Hand-over after my visit to a distributor of school and hobby kits.

They want a battery-driven walking spider with eight legs, sold as a kit that a child of eight or over builds at a table. It should teach how a motor's turning becomes a step, so the working parts must be visible. They expect to take 100,000 kits a year.

**What it must do**
- Run on one AA cell (IEC LR6, up to 14.5 mm across and 50.5 mm long), rated 1.5 V and 0.9 W when walking.
- Walk at 40 mm/s or more on a smooth indoor floor. Each foot lifts at least 10 mm and the belly stays at least 10 mm clear.
- Let the child alter the step by rebuilding something, and see the difference.
- Survive a child holding a foot while it runs.

**Size**
- Built and walking, in any setting, it stays within 180 mm long, 120 mm wide and 95 mm high.
- It weighs no more than 150 g with the cell.

**Building and handling**
- No tools, screws or glue. No single fastening may need more than 50 N from a child's hand.
- The legs must come out in step even if the builder has never put a machine together.
- It is picked up with one finger while running, so leave 14 mm of height for the finger.
- The cell is changed without taking anything apart. There is an on-off switch.

**Who makes it**
A plastics moulder. They want moulds that open in one direction, with side cores only on small pieces. Their bench staff can close up and solder the drive, but nothing more. Everything else goes in the box loose.

# The design

**What the cell and the floor ask for**

The robot will weigh about 125 g, so its feet carry 1.2 N. The harder case is a held foot, when the full stall torque runs into one leg. The cell allows 0.9 W, or 0.6 A at 1.5 V. A small 130-size motor draws just that at its rated 0.5 mN m. Two motors would let the robot steer, but they would draw 1.8 W. I use one motor, and the robot walks a straight line only.

**A leg that steps without much bobbing**

A leg fixed to a plain crank draws a circle. For a 21 mm step the radius is 10.5 mm, and the body would rise and fall by that much. A Jansen linkage runs flatter but needs six moving pieces per leg besides the crank. A Klann six-bar needs four: coupler, upper rocker, lower rocker and leg. That saves the child 16 pieces over eight legs.

With a 5 mm crank the Klann leg steps 21 mm and lifts its foot about 12 mm. The body bobs 5 mm. A second knee hole, 21 mm from the hip instead of 27, gives a step of about 32 mm. That is the setting the child can change.

**Eight legs on four gears**

Each crank gear drives one leg on either face, with its two pins half a turn apart. One leg of each pair is therefore down, and four feet always carry the body.

An axle through the crank gear won't work. The coupler's eye is 9.4 mm across and circles at 5 mm, so it sweeps to within 0.3 mm of the centre. The pin also has to come through the plate as it turns, so the plate must be open there anyway. I make that opening the bearing: a 15.8 mm drum on each face of the gear runs in a 16 mm window. Two plates shut in two crank gears and a centre gear, and this module sits on each side of the body.

**From 7,150 rpm to a walk**

Each crank turn gives two steps, or 41 mm, so 40 mm/s needs 58 rpm at the cranks. The centre gear has 16 teeth and each crank gear 20, so the shaft must make 73 rpm.

A worm on a 79-tooth wheel of module 0.5 would give the speed in one stage. That wheel is 40 mm across and would hang to about 7 mm from the floor. Instead an 8-tooth pinion drives a 33-tooth crown gear, followed by spur stages of 8 to 33 and 8 to 37. The ratio is 78.7 to 1 in a box 22.4 mm high. The crown gear also turns the corner. The motor is 38 mm long over its shaft, and the inner pins of the two modules end only 22 mm apart, so it has to lie lengthwise.

At rated torque the shaft gives 0.5 × 78.7 × 0.6 = 24 mN m at about 90 rpm. At its steepest the body climbs about 7 mm per radian of crank. That takes 1.2 N × 7 mm × 16/20 = 7 mN m at the shaft. The rest is there for friction in the links.

**When a child holds a foot**

On one cell the motor stalls at 1.5 A, and the shaft then gives 73 mN m. The 2.5 mm hexagon sees 73 / (0.188 × 2.5³) = 25 MPa in torsion, which is low for steel.

I estimate up to 43 N on the elbow pin, still to be tested. The pin is 3.5 mm thick and loaded 2 mm from its root: 43 × 2 / 4.2 = 20 MPa. The coupler is weakened beside that pin by its mould holes. Bent in its own plane, it sees about 370 N mm / 13.7 mm³ = 27 MPa there. Clear ABS yields at about 42 MPa. A resettable fuse in the motor's end cap trips at 1.3 A, and the switch is rated at 3 A.

**Joints a child can close**

Hip, knee, elbow and upper pivot are bayonets. A moulded pin with two lugs passes a keyhole at one angle, and walking stays more than 30° away from it. Loose rivets or clips would add 32 small pieces.

Crank pins and lower pivot pins are pressed in by a thumb tab, and the links turn on their shoulders. Their 3.6 mm shanks are plain. Three narrow ribs in each hole stand in to 3.52 mm and crush. That keeps the grip at an estimated 20 to 35 N although mouldings vary.

Four such fits between two plates would take up to 4 × 35 = 140 N at one push, and a module's two deck pegs 70 N. The ribs there are shorter. A pin is gripped over 1.8 mm, a plate's spigot over 0.5 mm and a deck peg over 1.1 mm. At most that gives 35 × 0.5 / 1.8 = 9.7 N for a spigot and 35 × 1.1 / 1.8 = 21.4 N for a deck peg, so 39 N for the plates and 43 N for the module. In the finished robot the brace's rings also keep the plates shut.

One tooth of error turns a crank by 18°. A loose timing jig therefore holds all three gears in line while they go into the plate. The module then goes onto the shaft with the shaft's corners and the arrows on the centre gear level, and the outer crank pins pointing inward. The arrows alone won't do: half a turn brings them level again, but moves the cranks by 180 × 16/20 = 144°.

**Cell above, drive below**

In line, the cell's trough and the drive would make a body about 135 mm long. I stack them instead, with the cell in an open trough on the deck and the gearbox and motor underneath, which takes 110 mm. Two deck pins locate the gearbox, and a snap-in strap holds it up.

A loop over the trough is the handle. Its underside is 15.5 mm above the largest cell, and the cell can rise over the trough's end walls and slide out beneath it. An hourglass-shaped brace snaps into the plates from below and ties the modules together.

**Materials and moulds**

At 100,000 kits a year all 22 plastic shapes are injection moulded. Frame, side gears, pins, links and housings are transparent ABS, tinted or clear, so the gears stay in view. The four gearbox gears are acetal, which runs well on steel.

Most moulds simply open and shut. Where a lug needs an underside, core pins rise through small holes beside it. Only the two kinds of thumb pin need a side core, for their hollow heads. The side gears' teeth lie wholly in one mould half and taper by 0.5°. Centre and crank gears taper opposite ways, so their flanks meet over the full width.

The output shaft is cut from drawn hexagon steel, tumbled and nickel plated. Motor, switch, axles and cell contacts are bought.

**Leads**

There is no circuit board. A short red lead runs from the plus contact through the deck to the switch. A long one runs inside the strap to the motor, clear of the crank pins. A black lead returns through a notch in the deck's edge to the minus spring. Leads are soldered at motor and switch and twisted onto the contacts.

**Order of building**

The bench fits the gears and axles, closes the gearbox, pushes a band over the motor and solders the leads. The child then:
1. clips in the switch, gearbox and strap;
2. twists the leads onto the contacts, slides these in and fits the loop;
3. sets the gears with the jig and closes the plates;
4. twists each leg set together, hangs it and presses in its two pins;
5. pushes the modules on and snaps in the brace;
6. puts in the cell.

To change the step, the child pulls a leg's two pins and untwists it again. For the inner legs the brace and the module have to come off first.

**Check against the brief**

- *Length 180 mm:* met. About 147 mm with the short step and 160 mm with the long one.
- *Width 120 mm:* met, 106 mm over the thumb tabs.
- *Height 95 mm:* met. 79 mm at the top of the short step and about 85 mm with the long one.
- *Mass 150 g:* met on paper. The nominal figure is 110 g, and my estimate with the cell is 125 g. To be weighed.
- *1.5 V, 0.9 W:* met at the motor's rated torque, where 1.5 V × 0.6 A = 0.9 W, with nothing to spare. Stiff links would draw more, so the current must be measured while walking.
- *40 mm/s:* 50 mm/s calculated at rated torque with the short step. To be tested, since link friction is uncertain.
- *Foot lift and belly clearance, 10 mm each:* met. The lift is about 12 mm with the short step and 11 mm with the long one, and the plates stay 12 mm clear at the lowest point.
- *Adjustable step:* met by the two knee holes.
- *No tools, 50 N:* no tools are needed. A single pin should take 20 to 35 N, the four fits between two plates up to 39 N together, and a module on its two deck pegs up to 43 N. The 50 N is therefore met on paper for these fits. The forces are estimates, and a pressing test must confirm them before release. The price is that the plates part more easily. The child may have to hold a plate while pulling a pin, and must pull a module off the deck by its inner plate. This is the weakest point of the build. For the snaps of strap, switch holder, loop, brace and cell the 50 N isn't shown. Their forces must be worked out, and any snap above the limit needs a softer arm or a lower barb.
- *Legs in step:* not met yet for a first-time builder. It works only if the jig is used and the shaft, arrows and outer crank pins are all set as described. Nothing stops a builder who ignores them. Shaft, centre gears and crank sockets need keys that fit only one way. Keys don't stop gears from meshing a tooth out, so the bench should also set the side gears on the jig and close their plates.
- *Finger room 14 mm:* met, 15.5 mm.
- *Cell change and switch:* met. The largest cell fits the trough, 14.7 mm wide and 53.9 mm between its end ribs. Lifted over the end walls, it passes 1.8 mm under the loop. A slide switch turns the motor on and off.
- *Held foot:* to be tested. The links are weakest beside their moulded pins.
- *Visible works:* met, with open links and gears behind transparent ABS.

One trade-off remains: the body bobs with every step. Besides the legs' timing, one fault is still open. The output shaft is held endwise only by the 0.08 mm press fit of its gear. Drawn hexagon to h11 may be 0.06 mm thinner, which leaves 0.02 mm. A bore 0.035 mm too wide, as the motor pinion's may be, would let the shaft slide. The hexagon must be closer than h11 or the bore tighter, and the grip must still be tested on the thinnest shaft.

design.py (build123d, millimetres) builds the pieces and their assembly, and ends with product, the parts list, where each made piece names the folder of its shop programs. Its other words: bodies: what moves as one, the first standing still; joins: how the copies of a body hold; joints: a tree, each at 0 in the pose drawn; flexible: thin and springy; loops: pins that close a linkage; couples: gears, screws, belts and cables; cables: drawn only; order: each copy with the way it comes from, and how far; show: about six seconds of the product at work; beside: lies by the product; yearly: how many are made in a year; spec: the ratings, loads, sizes and flows of such a product; drives: what moves each axis; balances: it walks, flies, swims or balances; tolerances: datums, sizes and fits that matter, by piece. Part 1 of 2:

FILE: design.py
"""Spider Robot kit: one motor and one AA cell drive eight Klann six-bar legs.

x runs along the cell toward the motor, y along the output shaft, z up.
Plates, gears, links and pins are built lying flat, their z pointing away from the middle of a leg module.
The deck and what clips to it are built about the middle of the output shaft.
"""
import math

from build123d import *


# Fits and draft
PLAY = 0.2  # running fits, taken off the shaft
FINE_PLAY = 0.1  # in bores that a ground core pin forms
SHELL_PRESS, AXLE_PRESS, PINION_PRESS = 0.04, 0.02, 0.05  # press fits that the factory makes in the gearbox
OUTPUT_PRESS, HUB_PLAY = 0.08, 0.03  # across the flats of drawn hexagon h11: the wheel's grip holds the shaft endwise, and the hubs only guide it
PINION_BORE_BAND = 0.035  # either way
# Pins, pegs and spigots are plain. Three narrow ribs in each hole give way and grip a pin with 20 to 35 N, however the mouldings scatter.
CRUSH, CRUSH_W, CRUSH_L = 0.08, 0.4, 1.8  # on the diameter, and a rib's width and length
SPIGOT_CRUSH_L, DECK_CRUSH_L = 0.9, 1.1  # shorter where four spigots or two deck pegs go home at one push; a spigot's lead-in leaves 0.5 of its ribs to grip
LEAD_IN = 0.3
GATE_D, DIMPLE_D, DIMPLE_DEPTH = 0.8, 1.6, 0.3  # on a face that runs, the gate's scar lies sunk in a dimple
DRAFT, FIT_DRAFT = 1, 0.5  # on walls, and on journals and bores
SHUT_OFF_DRAFT = 3  # on the ends of the cell clips' windows, where steel shuts on steel
SLOPE, FIT_SLOPE = math.tan(math.radians(DRAFT)), math.tan(math.radians(FIT_DRAFT))

# Linkage, from the output shaft: outward and up
CRANK_R = 5
UPPER_PIVOT = (15.5, 15.5)
LOWER_PIVOT = (33, -10)
CRANK_TO_ELBOW = 17.5
COUPLER_L = 38
LOWER_ROCKER_L = 17
UPPER_ROCKER_L = 28
HIP_TO_KNEE = 27  # this hole gives the short step, of 21 mm
HIP_TO_SPARE_KNEE = 21  # this one the long step, of 32 mm
FOOT = (62.5, -19.5)  # middle of the tip, from the hip: toward the knee and across
FOOT_R = 1.5
OUTER_CRANK, INNER_CRANK = 180, 0  # as timed: outer pins point inward, inner pins outward

# Layers of a leg module, from its middle plane
MODULE_Y = 32
PLATE_IN, PLATE_OUT = 2.9, 5.5
PLATE_MIDDLE = (PLATE_IN + PLATE_OUT) / 2
DRUM_FACE = 5.6
LINK_T, EYE_T, LINK_EDGE = 2.2, 3.6, 0.4
LAYER_1 = DRUM_FACE + PLAY  # coupler and upper rocker
LAYER_2 = LAYER_1 + LINK_T + PLAY  # leg and lower rocker

# Bayonet pivots
KEYHOLE_D, NOTCH_D, NOTCH_BLEND = 3.7, 2.2, 0.8
LUG_D, LUG_H, LUG_OFFSET, LUG_CORE_D = 1.9, 1.6, 1.8, 2
BAYONET_D, BAYONET_ROOT_R = KEYHOLE_D - PLAY, 0.3
HIP_KEY, KNEE_KEY, UPPER_KEY = -20, -45, 120  # angles at which the lugs pass; walking reaches none

# Leg and links
LEG_WEB_T, LEG_HALF_WIDTHS = 1.6, (4.6, 3.9, FOOT_R)  # at hip, middle and tip
LEG_RIB_T, LEG_RIB_HALF_WIDTHS = 3, (1.2, 1.1, 0.7)
HIP_BOSS_D, LEG_KNEE_BOSS_D, KNEE_BOSS_D, BOSS_EDGE = 7.6, 7, 7.6, 0.25
COUPLER_W, ELBOW_BOSS_D, CRANK_EYE_D, CRANK_EYE_BORE = 6.2, 7.2, 9.4, 6
UPPER_ROCKER_END_R, UPPER_ROCKER_W, UPPER_RING_D, UPPER_RING_H = 4.1, 10, 7.2, 0.4
LOWER_ROCKER_W, LOWER_ROCKER_T, PIVOT_EYE_D, PIVOT_EYE_BORE = 5.8, 2, 9.6, 6.5

# Pins with thumb tabs
PEG_D, CRANK_SHANK_L, PIVOT_SHANK_L, DECK_PEG_L = 3.6, 8.5, 6.5, 5
PIN_HEAD_D, PIN_HEAD_H, PIN_WALL = 8, 2.2, 1
TAB_W, TAB_T, TAB_H, TAB_R = 7.2, 1.8, 7, 2.6

# Side gears
SIDE_MODULE, CENTRE_TEETH, CRANK_TEETH = 1, 16, 20
CRANK_X = SIDE_MODULE * (CENTRE_TEETH + CRANK_TEETH) / 2
SIDE_GEAR_HALF, SIDE_WEB_T = PLATE_IN - PLAY, 1.6
WINDOW_D, DRUM_WALL, CRANK_BOSS_D = 16, 1.3, 5.9
LIGHT_HOLE_D, LIGHT_HOLE_R, CRANK_CENTRE_HOLE = 3, 4.2, 2
LIGHT_RING_D, CRANK_HUB_D, CRANK_RING_H = 5.2, 4.6, 0.7
HUB_HOLE, CENTRE_RIM_D, SPOKE_W = 5.5, 10.6, 1.2
ARROW_X, ARROW_R, ARROW_DEPTH = 6.1, 0.9, 0.25  # timing arrows, in line with the hexagon's corners

# Timing jig
JIG_L, JIG_BAR_D, JIG_COLLAR_D, JIG_COLLAR_Y = 54, 3.6, 4.2, (-1, 2.6)
JIG_PEG_D, JIG_PEG_L, JIG_GRIP = 3.5, 7, (20, 10, 1.8)
JIG_PLACE = (26, 66)  # it lies behind the robot once the gears are set

# Side plate
PLATE_BOTTOM, PLATE_SADDLE = -15.5, 18.2
PLATE_PEAK, PLATE_FLANK, PLATE_CORNER = (16, 21.5), (30, 10.5), (38.5, PLATE_BOTTOM)
PLATE_PEAK_R, PLATE_CORNER_R = 4, 5
PLATE_RIB, POCKET_DEPTH, POCKET_R = 2.2, 0.6, 0.5
SOCKET = (7.5, 13)
SOCKET_TOP, SOCKET_D = 9.7, 7.2
POST_D, SPIGOT_D, SPIGOT_L = 7.5, 5.5, 2.6
BRACE_SEAT, BRACE_SEAT_D = (8, -13.2), 3.4
BRACE_THROAT_OFFSET, BRACE_THROAT_TOP = 0.45, 0.9  # leaves a lip on the outer side of each seat

# Gearbox: about 79 turns of the motor give one of the shaft
FINE_MODULE, FINE_SHIFT = 0.5, 0.3
PINION_TEETH, CROWN_TEETH, MIDDLE_TEETH, OUTPUT_TEETH = 8, 33, 33, 37
GEAR_RATIO = CROWN_TEETH * MIDDLE_TEETH * OUTPUT_TEETH / PINION_TEETH**3
MIDDLE_X = FINE_MODULE * (PINION_TEETH + OUTPUT_TEETH) / 2
CROWN_X = MIDDLE_X + FINE_MODULE * (PINION_TEETH + MIDDLE_TEETH) / 2
CROWN_RADII, CROWN_TIP_Y, CROWN_ROOT_Y, CROWN_BACK_Y = (8, 9.1), -1.7, -2.75, -4
CROWN_NECK_D, CROWN_PINION_Y = 5.4, 1.9
FINE_HUB_D, HUB_GATE_R = 6.4, 2.7  # the gate's scar passes outside the boss on which the hub bears
MIDDLE_WHEEL_Y, MIDDLE_PINION_END = (2.3, 4.6), -1.1
OUTPUT_WHEEL_Y = (-0.8, 1.8)
JOURNAL_BORES, JOURNAL_END = (6.2, 4.8), 8  # the output gear's two round hubs run in shell and cover
FINE_WEB_T, FINE_RIM = 1.3, 1.3
PINION_L, PINION_COLLAR_D, PINION_COLLAR_L = 7.4, 5.4, 1.3  # pressed on until it is flush with the shaft's end
AXLE_D, AXLE_L = 1.5, 15  # pressed into the shell and shut in by the cover; crown and middle gear spin on them
SHAFT_AF, SHAFT_L, SHAFT_HOLE, SHAFT_MOUTH = 2.5, 78, 3.4, 3.1
BOX_TAIL, BOX_HALF_H, BOX_HALF_W, BOX_WALL, BOX_R = -12, 11.2, 8.8, 1.2, 2
BOX_BOSS_Y, AXLE_BOSS_D, SHAFT_BOSS_D, SHAFT_BOSS_H = 5.3, 4, 7, 1.5
AXLE_FLOOR_Y, GEAR_END_Y = AXLE_L / 2 + PLAY, BOX_BOSS_Y - FINE_PLAY
BOX_POSTS_X, BOX_POST_Z, BOX_POST_D, BOX_PEG_HOLE, BOX_PEG_L = (-9.2, 31.7), 8.4, 4.2, 2, 2.8
BOX_WINDOW_X, BOX_WINDOW_HALF = (2, 25), 3
EAR_X, EAR_PIN_D, EAR_Z, EAR_T, EAR_W, EAR_TIP_Y = 11, 2.5, 8.2, 1.4, 11, 13.6
EAR_PIN_Y = BOX_HALF_W + (PLAY + EAR_PIN_D) / 2  # the deck's two pins straddle the shells and keep them shut
COLLAR_L, COLLAR_WALL, TONGUE_W, TONGUE_HOOK_Y = 5, 1, 11, 5.2
BAND_X, BAND_W, BAND_CHANNEL, BAND_RIB, BAND_CATCH_W, BAND_BARB, BAND_RAMP = 43, 6, (10.4, 10.4), 1.2, 3, 0.4, 1.8

# Motor, size 130
MOTOR_X = 34.5
MOTOR_D, MOTOR_FLATS, MOTOR_CAN_L, MOTOR_CAP_L = 20.1, 15.1, 20, 5
MOTOR_BOSS_D, MOTOR_BOSS_H, MOTOR_REAR_D, MOTOR_REAR_H = 6.1, 1.6, 10, 2.3
MOTOR_SHAFT_D, MOTOR_SHAFT_OUT, MOTOR_SHAFT_L = 2, 9.4, 38
KNURL_TEETH, KNURL_DEPTH, KNURL_L = 12, 0.1, 5  # the crests keep the shaft's diameter
CLINCH_W, CLINCH_L, CLINCH_DEPTH = 3, 2, 0.6  # two tabs of the can hold its end cap
MOTOR_TAG_Z, MOTOR_TAG_H, MOTOR_PLAY = 3.5, 2.4, 0.1
MOTOR_L = MOTOR_CAN_L + MOTOR_CAP_L

# Deck and trough, for an IEC LR6 (AA) cell
DECK_Z, DECK_T = BOX_HALF_H, 2.1
DECK_TOP = DECK_Z + DECK_T
DECK_TAIL, DECK_TAIL_HALF, DECK_TAIL_R = -47, 13, 4
DECK_BOW = [(2.5, DECK_TAIL_HALF), (20, 15.2), (36, 13.4), (47, 8.6), (53, 0)]
CELL_D, CELL_L, CELL_PIP_D, CELL_PIP_H = 14.3, 50.3, 5.1, 1.2
CELL_Z = DECK_TOP + CELL_D / 2
TROUGH_X, TROUGH_HALF, TROUGH_WALL, TROUGH_TOP = (-32, 25.5), 7.35, 1.4, 23
HORN_TOP, HORN_Y = 27, 5.5
END_RIB_Y, END_RIB_L = (5, 6.1), (1.4, 2.2)  # a rib on either side of each terminal: at the plus and at the minus end
CLIP_X, CLIP_TIP, CLIP_TOP, CLIP_WINDOW_Y = (-9.5, -2), (6.65, 23.3), 24.4, 4.2
GUSSET_T, GUSSET_TOP = 1.3, 20.5
GUSSET_GAP = 1  # behind each clip the wall stands free of its gusset and is the clip's spring
STRAP_X, STRAP_W, STRAP_T, STRAP_Y, STRAP_BARB, STRAP_HOOK_H, STRAP_RIM_H = 22, 9.5, 1.3, 10.4, 0.7, 2.8, 0.8
LEAD_D, LEAD_NOTCH, LEAD_HOLE, LEAD_WAY = 1.2, (33, 11.5), (-35, 5), 1.8
LEAD_Y, LEAD_Z, STRAP_KNEE_Z = 9.5, 6.5, 4  # the long lead runs inside the strap, clear of the crank pins

# Terminals
WIRE_D, TERMINAL_R, TERMINAL_NECK_R, TERMINAL_TAIL_R, TERMINAL_EYE_R = 0.5, 3.8, 1.5, 2.4, 1.4
TERMINAL_PINCH, TERMINAL_SLOT = 0.2, 3.4  # a coil nips each face of the end wall, and the slot nips the neck between them
SPRING_FREE = 10  # drawn squeezed by the cell, which it presses with about 3 N
TERMINAL_SEAT_Z = (WIRE_D - TERMINAL_PINCH) / 2
CELL_PLUS_X = TROUGH_X[0] + TERMINAL_SEAT_Z + WIRE_D / 2
SPRING_FITTED = TROUGH_X[1] - CELL_PLUS_X - CELL_L

# Slide switch, with the outline of type SS-12F15, and its pod
SWITCH_X, SWITCH_Z = -41.5, 15
SWITCH_L, SWITCH_W, SWITCH_H, SWITCH_FLANGE_L, SWITCH_FLANGE_T = 11, 5.7, 5.5, 19.5, 0.5
SWITCH_HOLES, SWITCH_HOLE_D, SWITCH_TAG_PITCH, SWITCH_TAG_L = 15, 2.2, 3, 3
LEVER_W, LEVER_H, LEVER_TRAVEL = 3, 5.5, 3
POD_WALL, POD_ROOF, POD_PEG_D = 1.2, 1.6, 2
POD_W, POD_R, POD_DIMPLE_D, POD_DIMPLE_DEPTH = 9.2, 3.6, 2.2, 0.6
HOLDER_W, HOLDER_ARM, HOLDER_PAD, HOLDER_T, HOLDER_BOTTOM, HOLDER_BARB = 4, 1.1, 1.5, 2.4, 3.5, 0.7
HOLDER_ROOM = 0.2  # the holder can rise this far past its barbs before it meets the switch

# Carrying loop and brace
LOOP_D, LOOP_FOOT_Y, LOOP_TOP_Y, LOOP_KNEE_Z, LOOP_TOP, LOOP_R = 3.4, 11.5, 9, 28, 45, 4
LOOP_NECK_D, LOOP_COLLAR_D, LOOP_COLLAR_H, LOOP_BUTTON_H = 3.2, 4.4, 3, 1.6
LOOP_THROAT, LOOP_LIP_H, LOOP_MOUTH, LOOP_MOUTH_L = 3, 1, 4, 0.6  # each neck clicks in between two lips at the deck's edge
BRACE_D, BRACE_BAR_Y, BRACE_BAR_D, BRACE_STRUT_D = 3.2, 24.5, 3, 2.7
BRACE_RING_D, BRACE_RING_W, BRACE_NECK_D, BRACE_HUB = 4.4, 0.9, 2.3, (6.4, 4.5, 3)
BRACE_TIP = MODULE_Y + PLATE_OUT + PLAY + BRACE_RING_W  # a ring on the tip holds the outer plate even if its spigots come out loose

ON_BASE = (Align.CENTER, Align.CENTER, Align.MIN)
HANGING = (Align.CENTER, Align.CENTER, Align.MAX)
SIDES = (-1, 1)


def polar(radius, degrees, centre=(0, 0)):
    return centre[0] + radius * math.cos(math.radians(degrees)), centre[1] + radius * math.sin(math.radians(degrees))


def heading(start, end):
    return math.degrees(math.atan2(end[1] - start[1], end[0] - start[0]))


def both_ends(point):
    return [(end * point[0], point[1]) for end in SIDES]


def apex(p, from_p, q, from_q):
    """Where two links pinned at p and q meet, to the left of the line from p to q."""
    span = math.dist(p, q)
    return polar(from_p, heading(p, q) + math.degrees(math.acos((from_p**2 + span**2 - from_q**2) / (2 * from_p * span))), p)


def linkage(crank_angle):
    """The pivots of one leg, outward and up from the output shaft."""
    pin = polar(CRANK_R, crank_angle, (CRANK_X, 0))
    elbow = apex(pin, CRANK_TO_ELBOW, LOWER_PIVOT, LOWER_ROCKER_L)
    knee = polar(COUPLER_L, heading(pin, elbow), pin)
    hip = apex(UPPER_PIVOT, UPPER_ROCKER_L, knee, HIP_TO_KNEE)
    foot = polar(math.hypot(*FOOT), heading(hip, knee) + heading((0, 0), FOOT), hip)
    return {"pin": pin, "elbow": elbow, "knee": knee, "hip": hip, "foot": foot, "upper": UPPER_PIVOT, "lower": LOWER_PIVOT}


SHAFT_Z = FOOT_R - min(linkage(angle)["foot"][1] for angle in (OUTER_CRANK, INNER_CRANK))


# ---------------------------------------------------------------- shared features

PRESSURE_ANGLE = math.radians(20)
THINNING = 0.1  # of a module on each tooth: backlash for moulded gears


def tooth_half_angle(module, teeth, shift, radius):
    """Half the angle that an involute tooth fills at that radius, in degrees."""
    roll = math.acos(min(module * teeth / 2 * math.cos(PRESSURE_ANGLE) / radius, 1))
    at_pitch = (math.pi / 2 + 2 * shift * math.tan(PRESSURE_ANGLE) - THINNING) / teeth
    return math.degrees(at_pitch + math.tan(PRESSURE_ANGLE) - PRESSURE_ANGLE - math.tan(roll) + roll)


def gear_radii(module, teeth, shift=0):
    """Root and tip; a pinion's tips are shortened to keep their land."""
    pitch = module * teeth / 2
    return pitch + module * (shift - 1.25), pitch + module * (shift + (0.85 if teeth == PINION_TEETH else 1))


def gear_outline(module, teeth, shift=0, gap_on_x=False):
    root, tip = gear_radii(module, teeth, shift)
    start = max(root, module * teeth / 2 * math.cos(PRESSURE_ANGLE))
    flank = [(r, tooth_half_angle(module, teeth, shift, r)) for r in (start, (start + tip) / 2, tip)]
    step, foot, land = 360 / teeth, flank[0][1], flank[-1][1]
    with BuildLine() as tooth:
        for side in SIDES:
            ThreePointArc(*[polar(r, side * half) for r, half in flank])
        ThreePointArc(polar(tip, -land), (tip, 0), polar(tip, land))
        ThreePointArc(polar(start, foot), polar(root, step / 2), polar(start, step - foot))  # a fully rounded root
    with BuildSketch() as outline:
        add(Face(Wire([edge.rotate(Axis.Z, (k + gap_on_x / 2) * step) for k in range(teeth) for edge in tooth.edges()])))
    return outline.sketch


def side_teeth(teeth, parted, gap_on_x=False):
    """A side gear's toothed ring; its draft runs one way, from the face (+1 or -1) on which the mould parts."""
    outline = gear_outline(SIDE_MODULE, teeth, gap_on_x=gap_on_x)
    with BuildPart() as ring:
        with BuildSketch(Plane((0, 0, parted * SIDE_GEAR_HALF), (1, 0, 0), (0, 0, -parted))):
            add(outline)
        extrude(amount=2 * SIDE_GEAR_HALF, taper=FIT_DRAFT)
    return ring.part


def post(d, height, slope=SLOPE):
    """A round boss or core that stands on z = 0 and narrows with the draft."""
    with BuildPart() as cone:
        Cone(d / 2, d / 2 - height * slope, height, align=ON_BASE)
    return cone.part


def peg(d, length):
    """A parallel peg on z = 0 with a lead-in at its tip."""
    with BuildPart() as pin:
        Cylinder(d / 2, length, align=ON_BASE)
        chamfer(pin.edges().sort_by(Axis.Z)[-1], LEAD_IN)
    return pin.part


def journal(d, length):
    """A running pin on z = 0, with the least draft and a lead-in."""
    with BuildPart() as pin:
        add(post(d, length, FIT_SLOPE))
        chamfer(pin.edges().sort_by(Axis.Z)[-1], LEAD_IN)
    return pin.part


def press_hole(d, depth, rib_l=CRUSH_L):
    """The hole for a plain peg, down from z = 0: a lead-in, a drafted guide, and three crush ribs at the far end."""
    bore = d + FINE_PLAY
    with BuildPart() as hole:
        with Locations((0, 0, -depth)):
            add(post(bore, depth, -FIT_SLOPE))
        add(mouth(bore + 2 * depth * FIT_SLOPE))
        with BuildSketch(Plane.XY.offset(-depth)):
            with PolarLocations(bore / 2, 3):
                Rectangle(1, CRUSH_W)
            Circle((d - CRUSH) / 2, mode=Mode.SUBTRACT)
        extrude(amount=rib_l, mode=Mode.SUBTRACT)
    return hole.part


def dimple():
    """The hollow round a pin gate, down from z = 0."""
    with BuildPart() as hollow:
        Cone(DIMPLE_D / 2 - DIMPLE_DEPTH, DIMPLE_D / 2, DIMPLE_DEPTH, align=HANGING)
    return hollow.part


def drafted_block(x, y, z, draft=DRAFT):
    """A block between the given limits, which narrows from its lower z upward."""
    with BuildPart() as block:
        with BuildSketch(Plane.XY.offset(z[0])):
            with Locations((sum(x) / 2, sum(y) / 2)):
                Rectangle(abs(x[1] - x[0]), abs(y[1] - y[0]))
        extrude(amount=z[1] - z[0], taper=draft)
    return block.part


def mouth(d):
    """The lead-in of a hole that opens upward at z = 0."""
    with BuildPart() as cone:
        Cone(d / 2 - LEAD_IN, d / 2 + LEAD_IN, 2 * LEAD_IN, align=HANGING)
    return cone.part


def mouths(d, top, bottom):
    """A lead-in at both ends of a hole along z."""
    with BuildPart() as cones:
        with Locations(Location((0, 0, top)), Location((0, 0, bottom), (180, 0, 0))):
            add(mouth(d))
    return cones.part


def keyhole(top, bottom, angle=0):
    """Through an eye: a bore, and two notches for the lugs that blend into it."""
    with BuildPart() as hole:
        with BuildSketch(Plane.XY.offset(bottom)) as outline:
            Circle(KEYHOLE_D / 2)
            with PolarLocations(LUG_OFFSET, 2, angle):
                Circle(NOTCH_D / 2)
            fillet([v for v in outline.vertices() if abs(math.dist((v.X, v.Y), (0, 0)) - KEYHOLE_D / 2) < 1e-4
                    and min(math.dist((v.X, v.Y), polar(side * LUG_OFFSET, angle)) for side in SIDES) < NOTCH_D / 2 + 1e-4], NOTCH_BLEND)
        extrude(amount=top - bottom)
        add(mouths(KEYHOLE_D, top, bottom))
    return hole.part


def bayonet(grip):
    """A fully round pivot pin on z = 0, with a radius at its root and two lugs, along x, above the grip."""
    r, root = BAYONET_D / 2, BAYONET_ROOT_R
    with BuildPart() as pin:
        with BuildSketch(Plane.XZ):
            with Locations((r, 0)):
                Rectangle(root, root, align=(Align.MIN, Align.MIN))
            with Locations((r + root, root)):
                Circle(root, mode=Mode.SUBTRACT)
        revolve(axis=Axis.Z)
        Cylinder(r, grip, align=ON_BASE)
        with Locations((0, 0, grip)):
            add(journal(BAYONET_D, LUG_H))
            with PolarLocations(LUG_OFFSET, 2):
                add(journal(LUG_D, LUG_H))
    return pin.part


def lug_cores(grip, base):
    """The two holes, up through the base, in which the mould forms the undersides of the lugs; they follow the pin's own round."""
    with BuildPart() as cores:
        with Locations((0, 0, -base)), PolarLocations(LUG_OFFSET, 2):
            add(post(LUG_CORE_D + 2 * (base + grip) * FIT_SLOPE, base + grip, FIT_SLOPE))
        Cylinder(BAYONET_D / 2, grip, align=ON_BASE, mode=Mode.SUBTRACT)
        with Locations(Rotation(180, 0, 0)):
            add(post(BAYONET_D, base), mode=Mode.SUBTRACT)
    return cores.part


LINK_GRIP = EYE_T + 2 * PLAY
PLATE_GRIP = LAYER_2 + UPPER_RING_H - PLATE_OUT


# ---------------------------------------------------------------- legs and links

LEG_ARC_Y = (FOOT[0] * (FOOT[0] - HIP_TO_KNEE) + FOOT[1] ** 2) / (2 * FOOT[1])
LEG_ARC_CENTRE = (HIP_TO_KNEE / 2, LEG_ARC_Y)  # one arc runs through hip, knee and foot
LEG_ARC_R = math.hypot(*LEG_ARC_CENTRE)
SPARE_KNEE = (HIP_TO_SPARE_KNEE, LEG_ARC_Y + math.sqrt(LEG_ARC_R**2 - (HIP_TO_SPARE_KNEE - HIP_TO_KNEE / 2) ** 2))


def claw(half_widths):
    """A round-ended taper along the leg's arc."""
    first, last = heading(LEG_ARC_CENTRE, (0, 0)), heading(LEG_ARC_CENTRE, FOOT)
    stations = list(zip((first, (first + last) / 2, last), half_widths))
    outer, inner = ([polar(LEG_ARC_R + side * half, angle, LEG_ARC_CENTRE) for angle, half in stations] for side in (1, -1))
    with BuildSketch() as shape:
        with BuildLine():
            ThreePointArc(*outer)
            ThreePointArc(outer[-1], polar(half_widths[-1], last - 90, FOOT), inner[-1])
            ThreePointArc(*inner)
            ThreePointArc(inner[0], polar(half_widths[0], first + 90), outer[0])
        make_face()
    return shape.sketch


def slab(outline, thickness, edge=LINK_EDGE):
    """An outline extruded to both sides of z = 0, its rims rounded."""
    with BuildPart() as body:
        extrude(outline, thickness / 2, both=True)
        fillet(body.faces().filter_by(Plane.XY).edges(), edge)
    return body.part


def discs(*circles):
    with BuildSketch() as shape:
        for centre, d in circles:
            with Locations(centre):
                Circle(d / 2)
    return shape.sketch


def make_leg():
    knees = [(HIP_TO_KNEE, 0), SPARE_KNEE]
    with BuildPart() as leg:
        add(slab(claw(LEG_HALF_WIDTHS), LEG_WEB_T))
        add(slab(claw(LEG_RIB_HALF_WIDTHS), LEG_RIB_T))
        add(slab(discs(((0, 0), HIP_BOSS_D), *[(knee, LEG_KNEE_BOSS_D) for knee in knees]), EYE_T, BOSS_EDGE))
        add(keyhole(EYE_T / 2, -EYE_T / 2, HIP_KEY), mode=Mode.SUBTRACT)
        with Locations(*knees):
            add(keyhole(EYE_T / 2, -EYE_T / 2, KNEE_KEY), mode=Mode.SUBTRACT)
    return leg.part


COUPLER_PINS = [(CRANK_TO_ELBOW, 0, LINK_T / 2), (COUPLER_L, 0, LINK_T / 2)]
ROCKER_PINS = [(UPPER_ROCKER_L, 0, LINK_T / 2)]


def make_coupler():
    with BuildSketch() as outline:
        Rectangle(COUPLER_L, COUPLER_W, align=(Align.MIN, Align.CENTER))
        add(discs(((0, 0), CRANK_EYE_D), ((CRANK_TO_ELBOW, 0), ELBOW_BOSS_D), ((COUPLER_L, 0), KNEE_BOSS_D)))
        Circle(CRANK_EYE_BORE / 2, mode=Mode.SUBTRACT)
    with BuildPart() as coupler:
        add(slab(outline.sketch, LINK_T))
        with Locations(*COUPLER_PINS):
            add(bayonet(LINK_GRIP))
            add(lug_cores(LINK_GRIP, LINK_T), mode=Mode.SUBTRACT)
    return coupler.part


def make_upper_rocker():
    half, bulge = UPPER_ROCKER_L / 2, UPPER_ROCKER_W / 2 - UPPER_ROCKER_END_R
    lean = 2 * math.degrees(math.atan(bulge / half))  # the flanks run tangent into both ends
    with BuildSketch() as outline:
        with BuildLine():
            near = [polar(UPPER_ROCKER_END_R, side * (90 + lean)) for side in SIDES]
            far = [(UPPER_ROCKER_L - x, y) for x, y in near]
            ThreePointArc(near[0], (-UPPER_ROCKER_END_R, 0), near[1])
            ThreePointArc(far[0], (UPPER_ROCKER_L + UPPER_ROCKER_END_R, 0), far[1])
            for side, a, b in zip(SIDES, near, far):
                ThreePointArc(a, (half, side * UPPER_ROCKER_W / 2), b)
        make_face()
    with BuildPart() as rocker:
        add(slab(outline.sketch, LINK_T))
        with Locations((0, 0, LINK_T / 2)):
            add(post(UPPER_RING_D, UPPER_RING_H))
        add(keyhole(LINK_T / 2 + UPPER_RING_H, -LINK_T / 2), mode=Mode.SUBTRACT)
        with Locations(*ROCKER_PINS):
            add(bayonet(LINK_GRIP))
            add(lug_cores(LINK_GRIP, LINK_T), mode=Mode.SUBTRACT)
    return rocker.part


def make_lower_rocker():
    with BuildSketch() as bar:
        Rectangle(LOWER_ROCKER_L, LOWER_ROCKER_W, align=(Align.MIN, Align.CENTER))
    with BuildPart() as rocker:
        add(slab(bar.sketch, LOWER_ROCKER_T))
        add(slab(discs(((0, 0), PIVOT_EYE_D), ((LOWER_ROCKER_L, 0), KNEE_BOSS_D)), EYE_T, BOSS_EDGE))
        Cylinder(PIVOT_EYE_BORE / 2, EYE_T, mode=Mode.SUBTRACT)
        add(mouths(PIVOT_EYE_BORE, EYE_T / 2, -EYE_T / 2), mode=Mode.SUBTRACT)
        with Locations((LOWER_ROCKER_L, 0)):
            add(keyhole(EYE_T / 2, -EYE_T / 2), mode=Mode.SUBTRACT)
    return rocker.part


CRANK_SHOULDER_L, PIVOT_SHOULDER_L = LINK_T + 2 * PLAY, EYE_T + 2 * PLAY
PIVOT_TOP, SPIGOT_DEPTH = LAYER_2 - PLAY, SPIGOT_L + PLAY / 2


def tab_wedge(head_top):
    """The drafted slice in which a pin's tab lies."""
    half = TAB_T / 2 + head_top * SLOPE
    return drafted_block((-TAB_W, TAB_W), (-half, half), (0, head_top + TAB_H + 1))


def pin_hollow(eye_bore, shoulder_l):
    """Cores out head and shoulder on both sides of the tab."""
    head_top = shoulder_l + PIN_HEAD_H
    with BuildPart() as hollow:
        with Locations(Location((0, 0, head_top), (180, 0, 0))):
            add(post(eye_bore - PLAY - 2 * PIN_WALL, head_top - 2 * PIN_WALL))
        add(tab_wedge(head_top), mode=Mode.SUBTRACT)
    return hollow.part


def thumb_pin(eye_bore, shoulder_l, shank_l):
    """A plain pin whose shoulder seats on z = 0 and carries a link."""
    head_top = shoulder_l + PIN_HEAD_H
    tip = head_top + TAB_H
    with BuildPart() as tab:
        with BuildSketch(Plane.XZ) as face:
            Polygon((-TAB_W / 2, shoulder_l), (TAB_W / 2, shoulder_l), (TAB_W / 2 - TAB_H * SLOPE, tip), (-TAB_W / 2 + TAB_H * SLOPE, tip), align=None)
            fillet(face.vertices().group_by(Axis.Y)[-1], TAB_R)
        extrude(amount=TAB_T, both=True)
        add(tab_wedge(head_top), mode=Mode.INTERSECT)
        fillet([e for e in tab.edges() if e.center().Z > shoulder_l + 1 and abs(e.center().Y) > TAB_T / 4], LINK_EDGE)
    with BuildPart() as pin:
        with Locations((0, 0, shoulder_l)):
            add(post(PIN_HEAD_D, PIN_HEAD_H))
        fillet(pin.edges().sort_by(Axis.Z)[-1], PIN_HEAD_H / 2)
        Cylinder((eye_bore - PLAY) / 2, shoulder_l, align=ON_BASE)
        with Locations(Rotation(180, 0, 0)):
            add(peg(PEG_D, shank_l))
        add(pin_hollow(eye_bore, shoulder_l), mode=Mode.SUBTRACT)
        add(tab.part)
    return pin.part


def make_crank_pin():
    return thumb_pin(CRANK_EYE_BORE, CRANK_SHOULDER_L, CRANK_SHANK_L)


def make_pivot_pin():
    return thumb_pin(PIVOT_EYE_BORE, PIVOT_SHOULDER_L, PIVOT_SHANK_L)


# ---------------------------------------------------------------- leg module

CRANK_GATE = polar((WINDOW_D - PLAY - DRUM_WALL - LEAD_IN) / 2, 90)


def make_crank_gear():
    """Its two sockets take the jig's pegs first, then a crank pin from either face."""
    drum_d = WINDOW_D - PLAY
    depth = DRUM_FACE - SIDE_WEB_T / 2
    with BuildPart() as hollow:
        with Locations(Location((0, 0, DRUM_FACE), (180, 0, 0))):
            add(post(drum_d - 2 * DRUM_WALL, depth))
        with Locations((0, 0, SIDE_WEB_T / 2)):
            add(post(CRANK_HUB_D, CRANK_RING_H), mode=Mode.SUBTRACT)
            with PolarLocations(CRANK_R, 2):
                add(post(CRANK_BOSS_D, depth), mode=Mode.SUBTRACT)
            with PolarLocations(LIGHT_HOLE_R, 2, 90):
                add(post(LIGHT_RING_D, CRANK_RING_H), mode=Mode.SUBTRACT)
        with Locations((0, 0, DRUM_FACE)), PolarLocations(CRANK_R, 2):
            add(press_hole(PEG_D, DRUM_FACE, CRUSH_L / 2))
    with BuildPart() as gear:
        with Locations((0, 0, SIDE_GEAR_HALF)):
            add(journal(drum_d, DRUM_FACE - SIDE_GEAR_HALF))
        mirror(about=Plane.XY)
        add(side_teeth(CRANK_TEETH, 1, gap_on_x=True))
        with Locations(Rotation(0, 0, 0), Rotation(180, 0, 0)):
            add(hollow.part, mode=Mode.SUBTRACT)
        with BuildSketch():
            Circle(CRANK_CENTRE_HOLE / 2)
            with PolarLocations(LIGHT_HOLE_R, 2, 90):
                Circle(LIGHT_HOLE_D / 2)
        extrude(amount=DRUM_FACE, both=True, mode=Mode.SUBTRACT)
        with Locations((*CRANK_GATE, DRUM_FACE)):
            add(dimple(), mode=Mode.SUBTRACT)
    return gear.part


def timing_arrows(face):
    with BuildPart() as arrows:
        with BuildSketch(Plane.XY.offset(face * SIDE_GEAR_HALF)):
            with PolarLocations(ARROW_X, 2):
                RegularPolygon(ARROW_R, 3)
        extrude(amount=-face * ARROW_DEPTH)
    return arrows.part


def make_centre_gear():
    """Its teeth taper against the crank gears', so the flanks bear over their whole width."""
    hub_d = HUB_HOLE - PLAY
    with BuildPart() as gear:
        add(side_teeth(CENTRE_TEETH, -1))
        for face in (Plane.XY, Plane.XY.reverse()):
            with BuildSketch(face.offset(SIDE_GEAR_HALF)):
                Circle(CENTRE_RIM_D / 2)
                Circle(hub_d / 2, mode=Mode.SUBTRACT)
                for angle in (0, 90):
                    Rectangle(2 * CENTRE_RIM_D, SPOKE_W, rotation=angle, mode=Mode.SUBTRACT)
            extrude(amount=SIDE_WEB_T / 2 - SIDE_GEAR_HALF, mode=Mode.SUBTRACT)
            with Locations(face.offset(SIDE_GEAR_HALF)):
                add(journal(hub_d, PLATE_OUT - SIDE_GEAR_HALF))
        add([mouths(SHAFT_MOUTH, PLATE_OUT, -PLATE_OUT), *[timing_arrows(face) for face in SIDES]], mode=Mode.SUBTRACT)
        with BuildSketch():
            RegularPolygon((SHAFT_AF + PLAY / 4) / 2, 6, major_radius=False)  # slides on the shaft
        extrude(amount=PLATE_OUT, both=True, taper=-FIT_DRAFT, mode=Mode.SUBTRACT)
    return gear.part


def make_timing_jig():
    """A comb: four pegs hold the crank gears' sockets in line, and a hexagon sets the centre gear between them."""
    along_y = Rotation(-90, 0, 0)
    sockets = [end * CRANK_X + side * CRANK_R for end in SIDES for side in SIDES]
    with BuildPart() as collar:
        with Locations((0, 0, JIG_COLLAR_Y[0])):
            Cylinder(JIG_COLLAR_D / 2, JIG_COLLAR_Y[1] - JIG_COLLAR_Y[0], align=ON_BASE)
        fillet(collar.edges().sort_by(Axis.Z)[0], 1)
    with BuildSketch() as grip:
        with Locations((0, -JIG_GRIP[1] / 2)):
            Rectangle(*JIG_GRIP[:2])
        fillet(grip.vertices().group_by(Axis.Y)[0], TAB_R)
    with BuildPart() as jig:
        Cylinder(JIG_BAR_D / 2, JIG_L, rotation=(0, 90, 0))
        fillet(jig.edges().filter_by(GeomType.CIRCLE), JIG_BAR_D / 3)
        add(slab(grip.sketch, JIG_GRIP[2]))
        with Locations(*[(x, 0) for x in (0, *sockets)]), Locations(along_y):
            add(collar.part)
        with Locations(*[(x, JIG_COLLAR_Y[1]) for x in sockets]), Locations(along_y):
            add(peg(JIG_PEG_D, JIG_PEG_L))
        with Locations((0, JIG_COLLAR_Y[1] + JIG_PEG_L / 2 - 1)), Locations(along_y):
            add(hexagon_bar(JIG_PEG_L + 2))
    return jig.part


def plate_outline():
    with BuildSketch() as outline:
        with BuildLine():
            peaks, corners = both_ends(PLATE_PEAK), both_ends(PLATE_CORNER)
            ThreePointArc(peaks[0], (0, PLATE_SADDLE), peaks[1])
            for arc in zip(peaks, both_ends(PLATE_FLANK), corners):
                ThreePointArc(*arc)
            Line(*corners)
        make_face()
        fillet(outline.vertices().group_by(Axis.Y)[-1], PLATE_PEAK_R)
        fillet(outline.vertices().group_by(Axis.Y)[0], PLATE_CORNER_R)
    return outline.sketch


def plate_pockets():
    """What is left between the rim, the rings round each hole and the ribs that tie them."""
    with BuildSketch() as pockets:
        add(plate_outline())
        offset(amount=-PLATE_RIB)
        for end in SIDES:
            crank, socket, upper, lower, seat = [(end * x, y) for x, y in ((CRANK_X, 0), SOCKET, UPPER_PIVOT, LOWER_PIVOT, BRACE_SEAT)]
            add(discs(*[(at, d + 2 * PLATE_RIB) for at, d in ((crank, WINDOW_D), (socket, SOCKET_D - 1), (upper, SOCKET_D - 1), (lower, POST_D), (seat, BRACE_SEAT_D))]), mode=Mode.SUBTRACT)
            Polygon(*[crank, (end * PLATE_PEAK[0], 2 * PLATE_PEAK[1]), socket][::end], align=None, mode=Mode.SUBTRACT)
            for far in ((0, 0), seat, lower, (end * PLATE_FLANK[0], PLATE_FLANK[1])):
                with Locations(crank):
                    Rectangle(math.dist(crank, far), PLATE_RIB, rotation=heading(crank, far), align=(Align.MIN, Align.CENTER), mode=Mode.SUBTRACT)
        Circle(HUB_HOLE / 2 + PLATE_RIB, mode=Mode.SUBTRACT)
        pocket_faces = [f for f in pockets.faces() if f.area > 4]
    with BuildSketch() as rounded:
        for pocket in pocket_faces:
            add(Face(pocket.outer_wire().offset_2d(-POCKET_R).offset_2d(POCKET_R)))
    return rounded.sketch


PLATE_PINS = [Location((end * UPPER_PIVOT[0], UPPER_PIVOT[1], PLATE_OUT), (0, 0, end * UPPER_KEY)) for end in SIDES]


PLATE_POSTS = [(both_ends(LOWER_PIVOT), POST_D, PIVOT_TOP, PIVOT_TOP - SPIGOT_DEPTH, CRUSH_L), (both_ends(SOCKET), SOCKET_D, SOCKET_TOP, DECK_PEG_L - LEAD_IN, DECK_CRUSH_L)]


def post_holes(outer):
    """Through the four posts: the pin's hole from outside, or the core that meets it from inside."""
    with BuildPart() as holes:
        for places, d, top, depth, rib_l in PLATE_POSTS:
            with Locations(*places), Locations(Location((0, 0, top)) if outer else Location((0, 0, top - depth), (180, 0, 0))):
                add(press_hole(PEG_D, depth, rib_l) if outer else post(PEG_D + FINE_PLAY, top - depth + SPIGOT_L, -FIT_SLOPE))
    return holes.part


def make_side_plate():
    """Two of these, face to face, make a module: each has two spigots and two sockets, and the brace's rings keep them shut."""
    spigots = [LOWER_PIVOT, (-SOCKET[0], SOCKET[1])]
    with BuildPart() as plate:
        with BuildSketch(Plane.XY.offset(PLATE_IN)):
            add(plate_outline())
        extrude(amount=PLATE_OUT - PLATE_IN)
        fillet(plate.faces().filter_by(Plane.XY).edges(), LINK_EDGE)
        for level in (PLATE_IN, PLATE_OUT):
            with BuildSketch(Plane.XY.offset(level)):
                add(plate_pockets())
            extrude(amount=POCKET_DEPTH, both=True, mode=Mode.SUBTRACT)
        with BuildSketch():
            Circle(HUB_HOLE / 2)
            with Locations(*both_ends((CRANK_X, 0))):
                Circle(WINDOW_D / 2)
            with Locations(*both_ends(BRACE_SEAT)):
                Circle(BRACE_SEAT_D / 2)
            reach = BRACE_SEAT[1] - PLATE_BOTTOM
            with Locations(*both_ends((BRACE_SEAT[0] - BRACE_THROAT_OFFSET, PLATE_BOTTOM))):
                SlotCenterToCenter(2 * (reach - BRACE_THROAT_TOP), BRACE_SEAT_D, rotation=90)
                Trapezoid(BRACE_SEAT_D + 1, 1, 59, align=(Align.CENTER, Align.MIN))
        extrude(amount=PLATE_OUT, mode=Mode.SUBTRACT)
        with Locations(*spigots), Locations(Rotation(180, 0, 0)):
            add(peg(SPIGOT_D, SPIGOT_L))
        for places, d, top, depth, rib_l in PLATE_POSTS:
            with Locations(*places):
                with Locations(Location((0, 0, PLATE_IN), (180, 0, 0))):
                    add(post(POST_D, PLATE_IN, FIT_SLOPE))
                with Locations((0, 0, PLATE_OUT)):
                    add(post(d, top - PLATE_OUT))
        add([post_holes(outer=True), post_holes(outer=False)], mode=Mode.SUBTRACT)
        with Locations(*[(-x, y) for x, y in spigots]), Locations(Rotation(180, 0, 0)):
            add(press_hole(SPIGOT_D, SPIGOT_DEPTH, SPIGOT_CRUSH_L), mode=Mode.SUBTRACT)
        with Locations(*PLATE_PINS):
            add(bayonet(PLATE_GRIP))
            add(lug_cores(PLATE_GRIP, PLATE_OUT - PLATE_IN), mode=Mode.SUBTRACT)
    return plate.part


def rod(start, end, d):
    """A round bar between two points of the plane z = 0."""
    with BuildPart() as bar:
        with Locations(Plane(origin=(*start, 0), x_dir=(0, 0, 1), z_dir=(end[0] - start[0], end[1] - start[1], 0))):
            Cylinder(d / 2, math.dist(start, end), align=ON_BASE)
    return bar.part


def brace_arm():
    """Along z: a ring on either side of each plate; the neck in the inner plate bends to let the arm past the outer plate's lip."""
    root, inner_plate = BRACE_BAR_Y - BRACE_D, MODULE_Y - PLATE_MIDDLE
    with BuildPart() as arm:
        with Locations((0, 0, root)):
            Cylinder(BRACE_D / 2, BRACE_TIP - BRACE_RING_W - root, align=ON_BASE)
        fillet(arm.edges().sort_by(Axis.Z)[0], 0.8)
        with BuildSketch(Plane.XY.offset(inner_plate)):
            Circle(BRACE_RING_D / 2)
            Circle(BRACE_NECK_D / 2, mode=Mode.SUBTRACT)
        extrude(amount=(PLATE_OUT - PLATE_IN) / 2 + PLAY, both=True, mode=Mode.SUBTRACT)
        rings = (PLATE_IN - PLAY - BRACE_RING_W / 2, PLATE_OUT + PLAY + BRACE_RING_W / 2)
        with Locations(*[(0, 0, MODULE_Y + face * ring) for face in SIDES for ring in rings]):
            Cylinder(BRACE_RING_D / 2, BRACE_RING_W)
        fillet(arm.edges().sort_by(Axis.Z)[-1], 0.6)
    return arm.part


def make_brace():
    """An hourglass of rods whose four arms tie the two modules together."""
    arm_x = BRACE_SEAT[0]
    with BuildPart() as brace:
        Box(*BRACE_HUB)
        fillet(brace.edges(), 0.8)
        for side in SIDES:
            add(rod((-arm_x, side * BRACE_BAR_Y), (arm_x, side * BRACE_BAR_Y), BRACE_BAR_D))
            for end in SIDES:
                add(rod((end * BRACE_HUB[0] / 5, side * BRACE_HUB[1] / 4), (end * (arm_x - 0.5), side * (BRACE_BAR_Y - 0.5)), BRACE_STRUT_D))
                with Locations(Plane(origin=(end * arm_x, 0, 0), x_dir=(0, 0, 1), z_dir=(0, side, 0))):
                    add(brace_arm())
    return brace.part


# ---------------------------------------------------------------- gearbox; the gears' z is the product's y

def pinion_outline():
    return gear_outline(FINE_MODULE, PINION_TEETH, FINE_SHIFT, gap_on_x=True)


def wheel(teeth, faces):
    """A spur wheel between two faces, dished on both sides to an even web."""
    dish = (faces[1] - faces[0] - FINE_WEB_T) / 2
    with BuildPart() as gear:
        with BuildSketch(Plane.XY.offset(faces[0])):
            add(gear_outline(FINE_MODULE, teeth, -FINE_SHIFT))
        extrude(amount=faces[1] - faces[0])
        with BuildSketch(*[Plane.XY.offset(level) for level in faces]):
            Circle(gear_radii(FINE_MODULE, teeth, -FINE_SHIFT)[0] - FINE_RIM)
            Circle(FINE_HUB_D / 2, mode=Mode.SUBTRACT)
        extrude(amount=dish, both=True, mode=Mode.SUBTRACT)
    return gear.part


def make_motor_pinion():
    """A plain collar rings the mouth of its bore, where a pressed pinion would begin to split."""
    with BuildPart() as pinion:
        extrude(pinion_outline(), PINION_L)
        Cylinder(PINION_COLLAR_D / 2, PINION_COLLAR_L, align=ON_BASE)
        Cylinder((MOTOR_SHAFT_D - PINION_PRESS) / 2, PINION_L, align=ON_BASE, mode=Mode.SUBTRACT)
        with Locations(Rotation(180, 0, 0)):
            add(mouth(MOTOR_SHAFT_D - PINION_PRESS), mode=Mode.SUBTRACT)
    return pinion.part


def crown_tooth(radius):
    """A face gear's tooth at one radius: the rack that the pinion rolls on there."""
    rolling = radius * PINION_TEETH / CROWN_TEETH
    slant = math.tan(math.acos(FINE_MODULE * PINION_TEETH / 2 * math.cos(PRESSURE_ANGLE) / rolling))
    half_pitch = math.pi * radius / CROWN_TEETH
    half = half_pitch - rolling * math.radians(tooth_half_angle(FINE_MODULE, PINION_TEETH, FINE_SHIFT, rolling)) - THINNING * FINE_MODULE
    tip, root = (min(half - (y + rolling) * slant, half_pitch - 0.15) for y in (CROWN_TIP_Y, CROWN_ROOT_Y))
    with BuildSketch(Plane.YZ.offset(radius)) as section:
        Polygon((-root, CROWN_ROOT_Y), (root, CROWN_ROOT_Y), (tip, CROWN_TIP_Y), (-tip, CROWN_TIP_Y), align=None)
    return section.sketch


def make_crown_gear():
    with BuildPart() as tooth:
        loft([crown_tooth(radius) for radius in CROWN_RADII], ruled=True)
    with BuildPart() as gear:
        with Locations((0, 0, CROWN_BACK_Y)):
            Cylinder(CROWN_RADII[1] + 0.1, CROWN_ROOT_Y - CROWN_BACK_Y, align=ON_BASE)
            Cylinder(FINE_HUB_D / 2, GEAR_END_Y + CROWN_BACK_Y, align=HANGING)
        with PolarLocations(0, CROWN_TEETH):
            add(tooth.part)
        with Locations((0, 0, CROWN_ROOT_Y)):
            add(post(CROWN_NECK_D, CROWN_PINION_Y - CROWN_ROOT_Y))
        with BuildSketch(Plane.XY.offset(CROWN_PINION_Y)):
            add(pinion_outline())
        extrude(amount=GEAR_END_Y - CROWN_PINION_Y)
        Cylinder((AXLE_D + FINE_PLAY) / 2, AXLE_L, mode=Mode.SUBTRACT)
        with Locations(Location((0, 0, -GEAR_END_Y), (180, 0, 0))):
            add(mouth(AXLE_D + FINE_PLAY), mode=Mode.SUBTRACT)
    return gear.part


def make_middle_gear():
    with BuildPart() as gear:
        add(wheel(MIDDLE_TEETH, MIDDLE_WHEEL_Y))
        with BuildSketch(Plane.XY.offset(MIDDLE_PINION_END)):
            add(pinion_outline())
        extrude(amount=MIDDLE_WHEEL_Y[0] - MIDDLE_PINION_END)
        with Locations((0, 0, MIDDLE_WHEEL_Y[1])):
            Cylinder(FINE_HUB_D / 2, GEAR_END_Y - MIDDLE_WHEEL_Y[1], align=ON_BASE)
        Cylinder((AXLE_D + FINE_PLAY) / 2, AXLE_L, mode=Mode.SUBTRACT)
        with Locations(Location((0, 0, MIDDLE_PINION_END), (180, 0, 0))):
            add(mouth(AXLE_D + FINE_PLAY), mode=Mode.SUBTRACT)
    return gear.part


OUTPUT_HUB_END = JOURNAL_END - FINE_PLAY
OUTPUT_GATE = (0, (SHAFT_AF + JOURNAL_BORES[0]) / 4)


def make_output_gear():
    """Two long hubs end in round journals. The hexagon bore is tight inside the wheel only, so pressing doesn't swell them."""
    with BuildPart() as gear:
        add(wheel(OUTPUT_TEETH, OUTPUT_WHEEL_Y))
        for way, face, bore in zip(SIDES, OUTPUT_WHEEL_Y, JOURNAL_BORES):
            outward, neck_l = Plane((0, 0, face), (1, 0, 0), (0, 0, way)), BOX_BOSS_Y - abs(face)
            with Locations(outward):
                add(post(bore - FINE_PLAY + 2 * neck_l * FIT_SLOPE, neck_l, FIT_SLOPE))
            with Locations(outward.offset(neck_l)):
                Cylinder((bore - FINE_PLAY) / 2, OUTPUT_HUB_END - BOX_BOSS_Y, align=ON_BASE)
            with BuildSketch(outward):
                RegularPolygon((SHAFT_AF + HUB_PLAY) / 2, 6, major_radius=False)
            extrude(amount=OUTPUT_HUB_END - abs(face), taper=-FIT_DRAFT, mode=Mode.SUBTRACT)
        with BuildSketch():
            RegularPolygon((SHAFT_AF - OUTPUT_PRESS) / 2, 6, major_radius=False)
        extrude(amount=OUTPUT_HUB_END, both=True, mode=Mode.SUBTRACT)
        with Locations(Location((*OUTPUT_GATE, -OUTPUT_HUB_END), (180, 0, 0))):
            add(dimple(), mode=Mode.SUBTRACT)
    return gear.part


def hexagon_bar(length):
    """A length of the shaft's section about the origin, its corners broken at both ends."""
    corners = SHAFT_AF / math.cos(math.radians(30))
    with BuildPart() as bar:
        Cylinder(corners / 2 + LEAD_IN, length)
        chamfer(bar.edges().filter_by(GeomType.CIRCLE), 2 * LEAD_IN)
        with BuildSketch():
            RegularPolygon(SHAFT_AF / 2, 6, major_radius=False)
        extrude(amount=length, both=True, mode=Mode.INTERSECT)
    return bar.part


def make_output_shaft():
    return hexagon_bar(SHAFT_L)


def make_axle():
    with BuildPart() as axle:
        Cylinder(AXLE_D / 2, AXLE_L, align=ON_BASE)
        chamfer(axle.edges().filter_by(GeomType.CIRCLE), AXLE_D / 10)
    return axle.part


def motor_section(grow=0.0):
    """The 130 can: a circle with two flats, which face along the sketch's y."""
    with BuildSketch() as section:
        Circle(MOTOR_D / 2 + grow)
        Rectangle(2 * MOTOR_D, MOTOR_FLATS + 2 * grow, mode=Mode.INTERSECT)
    return section.sketch


BOX_POSTS = [(x, side * BOX_POST_Z) for x in BOX_POSTS_X for side in SIDES]
BOX_FLOOR = BOX_HALF_W - BOX_WALL

def gearbox_room(up):
    """All that is hollow in a shell and opens toward the split: gear chamber, motor pocket, window and the ear's slot."""
    lean = BOX_FLOOR * FIT_SLOPE
    with BuildPart() as pocket:
        with BuildSketch(Plane.YZ.offset(MOTOR_X - BOX_WALL)):
            add(motor_section(MOTOR_PLAY / 2))
        extrude(amount=MOTOR_L + 2 * BOX_WALL)
        add(drafted_block((MOTOR_X - lean, MOTOR_X + MOTOR_L + MOTOR_PLAY + lean), (-MOTOR_D, MOTOR_D), (0, BOX_HALF_W), FIT_DRAFT), mode=Mode.INTERSECT)
    with BuildPart() as room:
        with BuildSketch():
            with Locations(((BOX_TAIL + MOTOR_X) / 2, 0)):
                RectangleRounded(MOTOR_X - BOX_TAIL - 2 * BOX_WALL, 2 * (BOX_HALF_H - BOX_WALL), BOX_R - BOX_WALL)
        extrude(amount=BOX_FLOOR, taper=DRAFT)
        add(pocket.part)
        with BuildSketch(Plane.YZ.offset(MOTOR_X - 2 * BOX_WALL)):
            Circle((MOTOR_BOSS_D + MOTOR_PLAY) / 2)
        extrude(amount=3 * BOX_WALL)
        add(drafted_block(BOX_WINDOW_X, (up * (BOX_HALF_H - 2 * BOX_WALL), up * (BOX_HALF_H + BOX_WALL)), (0, BOX_WINDOW_HALF)))
        with BuildSketch(Plane.XZ.offset(-up * (EAR_Z + EAR_T / 2))):
            with Locations((EAR_X, BOX_FLOOR)):
                SlotCenterPoint((0, 0), (0, EAR_PIN_Y - BOX_FLOOR), EAR_PIN_D + PLAY / 2)
        extrude(amount=(EAR_T + PLAY) / 2, both=True)
    return room.part


def post_cores(floor):
    """The four corner posts are cored from outside, down to that level."""
    with BuildPart() as cores:
        with Locations(*BOX_POSTS), Locations((0, 0, floor)):
            add(post(BOX_PEG_HOLE, BOX_HALF_W - floor, -FIT_SLOPE))
    return cores.part


def bearing_holes(journal_bore, axle_hole):
    """Blind holes with lead-ins, in the three bosses: their floors locate the output gear and the axles."""
    with BuildPart() as holes:
        for x, d, floor in ((0, journal_bore, JOURNAL_END), (MIDDLE_X, axle_hole, AXLE_FLOOR_Y), (CROWN_X, axle_hole, AXLE_FLOOR_Y)):
            with Locations((x, 0, BOX_BOSS_Y)):
                Cylinder(d / 2, floor - BOX_BOSS_Y, align=ON_BASE)
                with Locations(Rotation(180, 0, 0)):
                    add(mouth(d))
    return holes.part


SHELL_HOLES, COVER_HOLES = (JOURNAL_BORES[0], AXLE_D - AXLE_PRESS), (JOURNAL_BORES[1], AXLE_D + FINE_PLAY / 2)


def gearbox_half(up, journal_bore, axle_hole, tongue=None):
    """What the two shells share; up is the way of the deck along y."""
    collar_end = MOTOR_X + COLLAR_L
    with BuildPart() as collar:
        with BuildSketch(Plane.YZ.offset(MOTOR_X - BOX_WALL)):
            Circle((MOTOR_D + MOTOR_PLAY) / 2 + COLLAR_WALL)
        extrude(amount=2 * COLLAR_L)
        add(drafted_block((0, collar_end), (-MOTOR_D, MOTOR_D), (0, BOX_HALF_W)), mode=Mode.INTERSECT)
    with BuildPart() as ear:
        with BuildSketch(Plane.XZ.offset(-up * (EAR_Z + EAR_T / 2))) as outline:
            with Locations((EAR_X, BOX_FLOOR)):
                Trapezoid(EAR_W + 1, EAR_TIP_Y - BOX_FLOOR, 66, align=(Align.CENTER, Align.MIN))
            fillet(outline.vertices().group_by(Axis.Y)[-1], 2)
        extrude(amount=EAR_T, both=True)
        add(drafted_block((0, 2 * EAR_X), (up * EAR_Z, up * (EAR_Z + EAR_T)), (BOX_HALF_W, EAR_TIP_Y + 1)), mode=Mode.INTERSECT)
    with BuildPart() as shell:
        with BuildSketch():
            with Locations(((BOX_TAIL + MOTOR_X) / 2, 0)):
                RectangleRounded(MOTOR_X - BOX_TAIL, 2 * BOX_HALF_H, BOX_R)
        extrude(amount=BOX_HALF_W, taper=DRAFT)
        fillet(shell.faces().sort_by(Axis.Z)[-1].edges(), 0.6)
        add([collar.part, ear.part, *([tongue] if tongue else [])])
        with Locations((0, 0, BOX_HALF_W)):
            add(post(SHAFT_BOSS_D, SHAFT_BOSS_H))
        add(gearbox_room(up), mode=Mode.SUBTRACT)
        with Locations(Location((0, 0, BOX_FLOOR), (180, 0, 0))):
            add(post(journal_bore + 2 * BOX_WALL, BOX_FLOOR - BOX_BOSS_Y))
            with Locations((MIDDLE_X, 0), (CROWN_X, 0)):
                add(post(AXLE_BOSS_D, BOX_FLOOR - BOX_BOSS_Y))
            with Locations(*BOX_POSTS):
                add(post(BOX_POST_D, BOX_FLOOR))
        add(bearing_holes(journal_bore, axle_hole), mode=Mode.SUBTRACT)
        with Locations((0, 0, JOURNAL_END)):
            add(post(SHAFT_HOLE, BOX_HALF_W, -FIT_SLOPE), mode=Mode.SUBTRACT)
    return shell.part


def make_gearbox_shell():
    """The -y half: its tongue runs along the motor's flat, hooks behind the end cap, and has a stop and a barb for the band."""
    tongue = drafted_block((MOTOR_X + BOX_WALL, MOTOR_X + MOTOR_L + MOTOR_PLAY + BOX_WALL), (-TONGUE_W / 2, TONGUE_W / 2), (TONGUE_HOOK_Y, BOX_HALF_W))
    foot = BOX_BOSS_Y + LEAD_IN
    reach = foot + MIDDLE_PINION_END - FINE_PLAY
    with BuildPart() as thrust:  # a half boss carries the middle gear's end and leaves the crown gear its room
        add(post(AXLE_BOSS_D - PLAY, reach, FIT_SLOPE))
        chamfer(thrust.edges().sort_by(Axis.Z)[-1], 2 * PLAY)  # it bears inside the roots of the pinion's teeth
        add(post(AXLE_D + FINE_PLAY, reach, -FIT_SLOPE), mode=Mode.SUBTRACT)
        add(drafted_block((-AXLE_BOSS_D, 0), (-AXLE_BOSS_D, AXLE_BOSS_D), (0, reach)), mode=Mode.INTERSECT)
    with BuildPart() as shell:
        add(gearbox_half(1, *SHELL_HOLES, tongue))
        with Locations(Location((MIDDLE_X, 0, foot), (180, 0, 0))):
            add(thrust.part)
        with BuildSketch(Plane.XZ):
            with Locations((BAND_X - PLAY, BOX_HALF_W)):
                Rectangle(BOX_WALL, 2 * BAND_BARB, align=(Align.MAX, Align.MIN))
            with Locations((BAND_X + BAND_W + PLAY, BOX_HALF_W)):
                Polygon((0, 0), (BAND_RAMP, 0), (LEAD_IN, BAND_BARB), (0, BAND_BARB), align=None)
        extrude(amount=BAND_CATCH_W / 2, both=True)
        add(post_cores(BOX_PEG_L), mode=Mode.SUBTRACT)
        with Locations(*BOX_POSTS):
            Cylinder(BOX_PEG_HOLE / 2, BOX_PEG_L, align=ON_BASE, mode=Mode.SUBTRACT)
            with Locations(Rotation(180, 0, 0)):
                add(mouth(BOX_PEG_HOLE), mode=Mode.SUBTRACT)
    return shell.part


def make_gearbox_cover():
    """The +y half, with four pegs; it slips over the axles' ends."""
    with BuildPart() as cover:
        add(gearbox_half(-1, *COVER_HOLES))
        add(post_cores(BOX_WALL), mode=Mode.SUBTRACT)
        with Locations(*BOX_POSTS), Locations(Rotation(180, 0, 0)):
            add(peg(BOX_PEG_HOLE + SHELL_PRESS, BOX_PEG_L))
    return cover.part


def band_section(wall):
    """Round the motor, the tongue on its -y flat and the leads on its +y flat."""
    grip = -SHELL_PRESS / 2
    with BuildSketch() as section:
        add(motor_section(wall + grip))
        Rectangle(TONGUE_W + PLAY + 2 * wall, BOX_HALF_W + grip + wall, align=(Align.CENTER, Align.MAX))
        Rectangle(BAND_CHANNEL[0] + 2 * wall, BAND_CHANNEL[1] + wall, align=(Align.CENTER, Align.MIN))
    return section.sketch
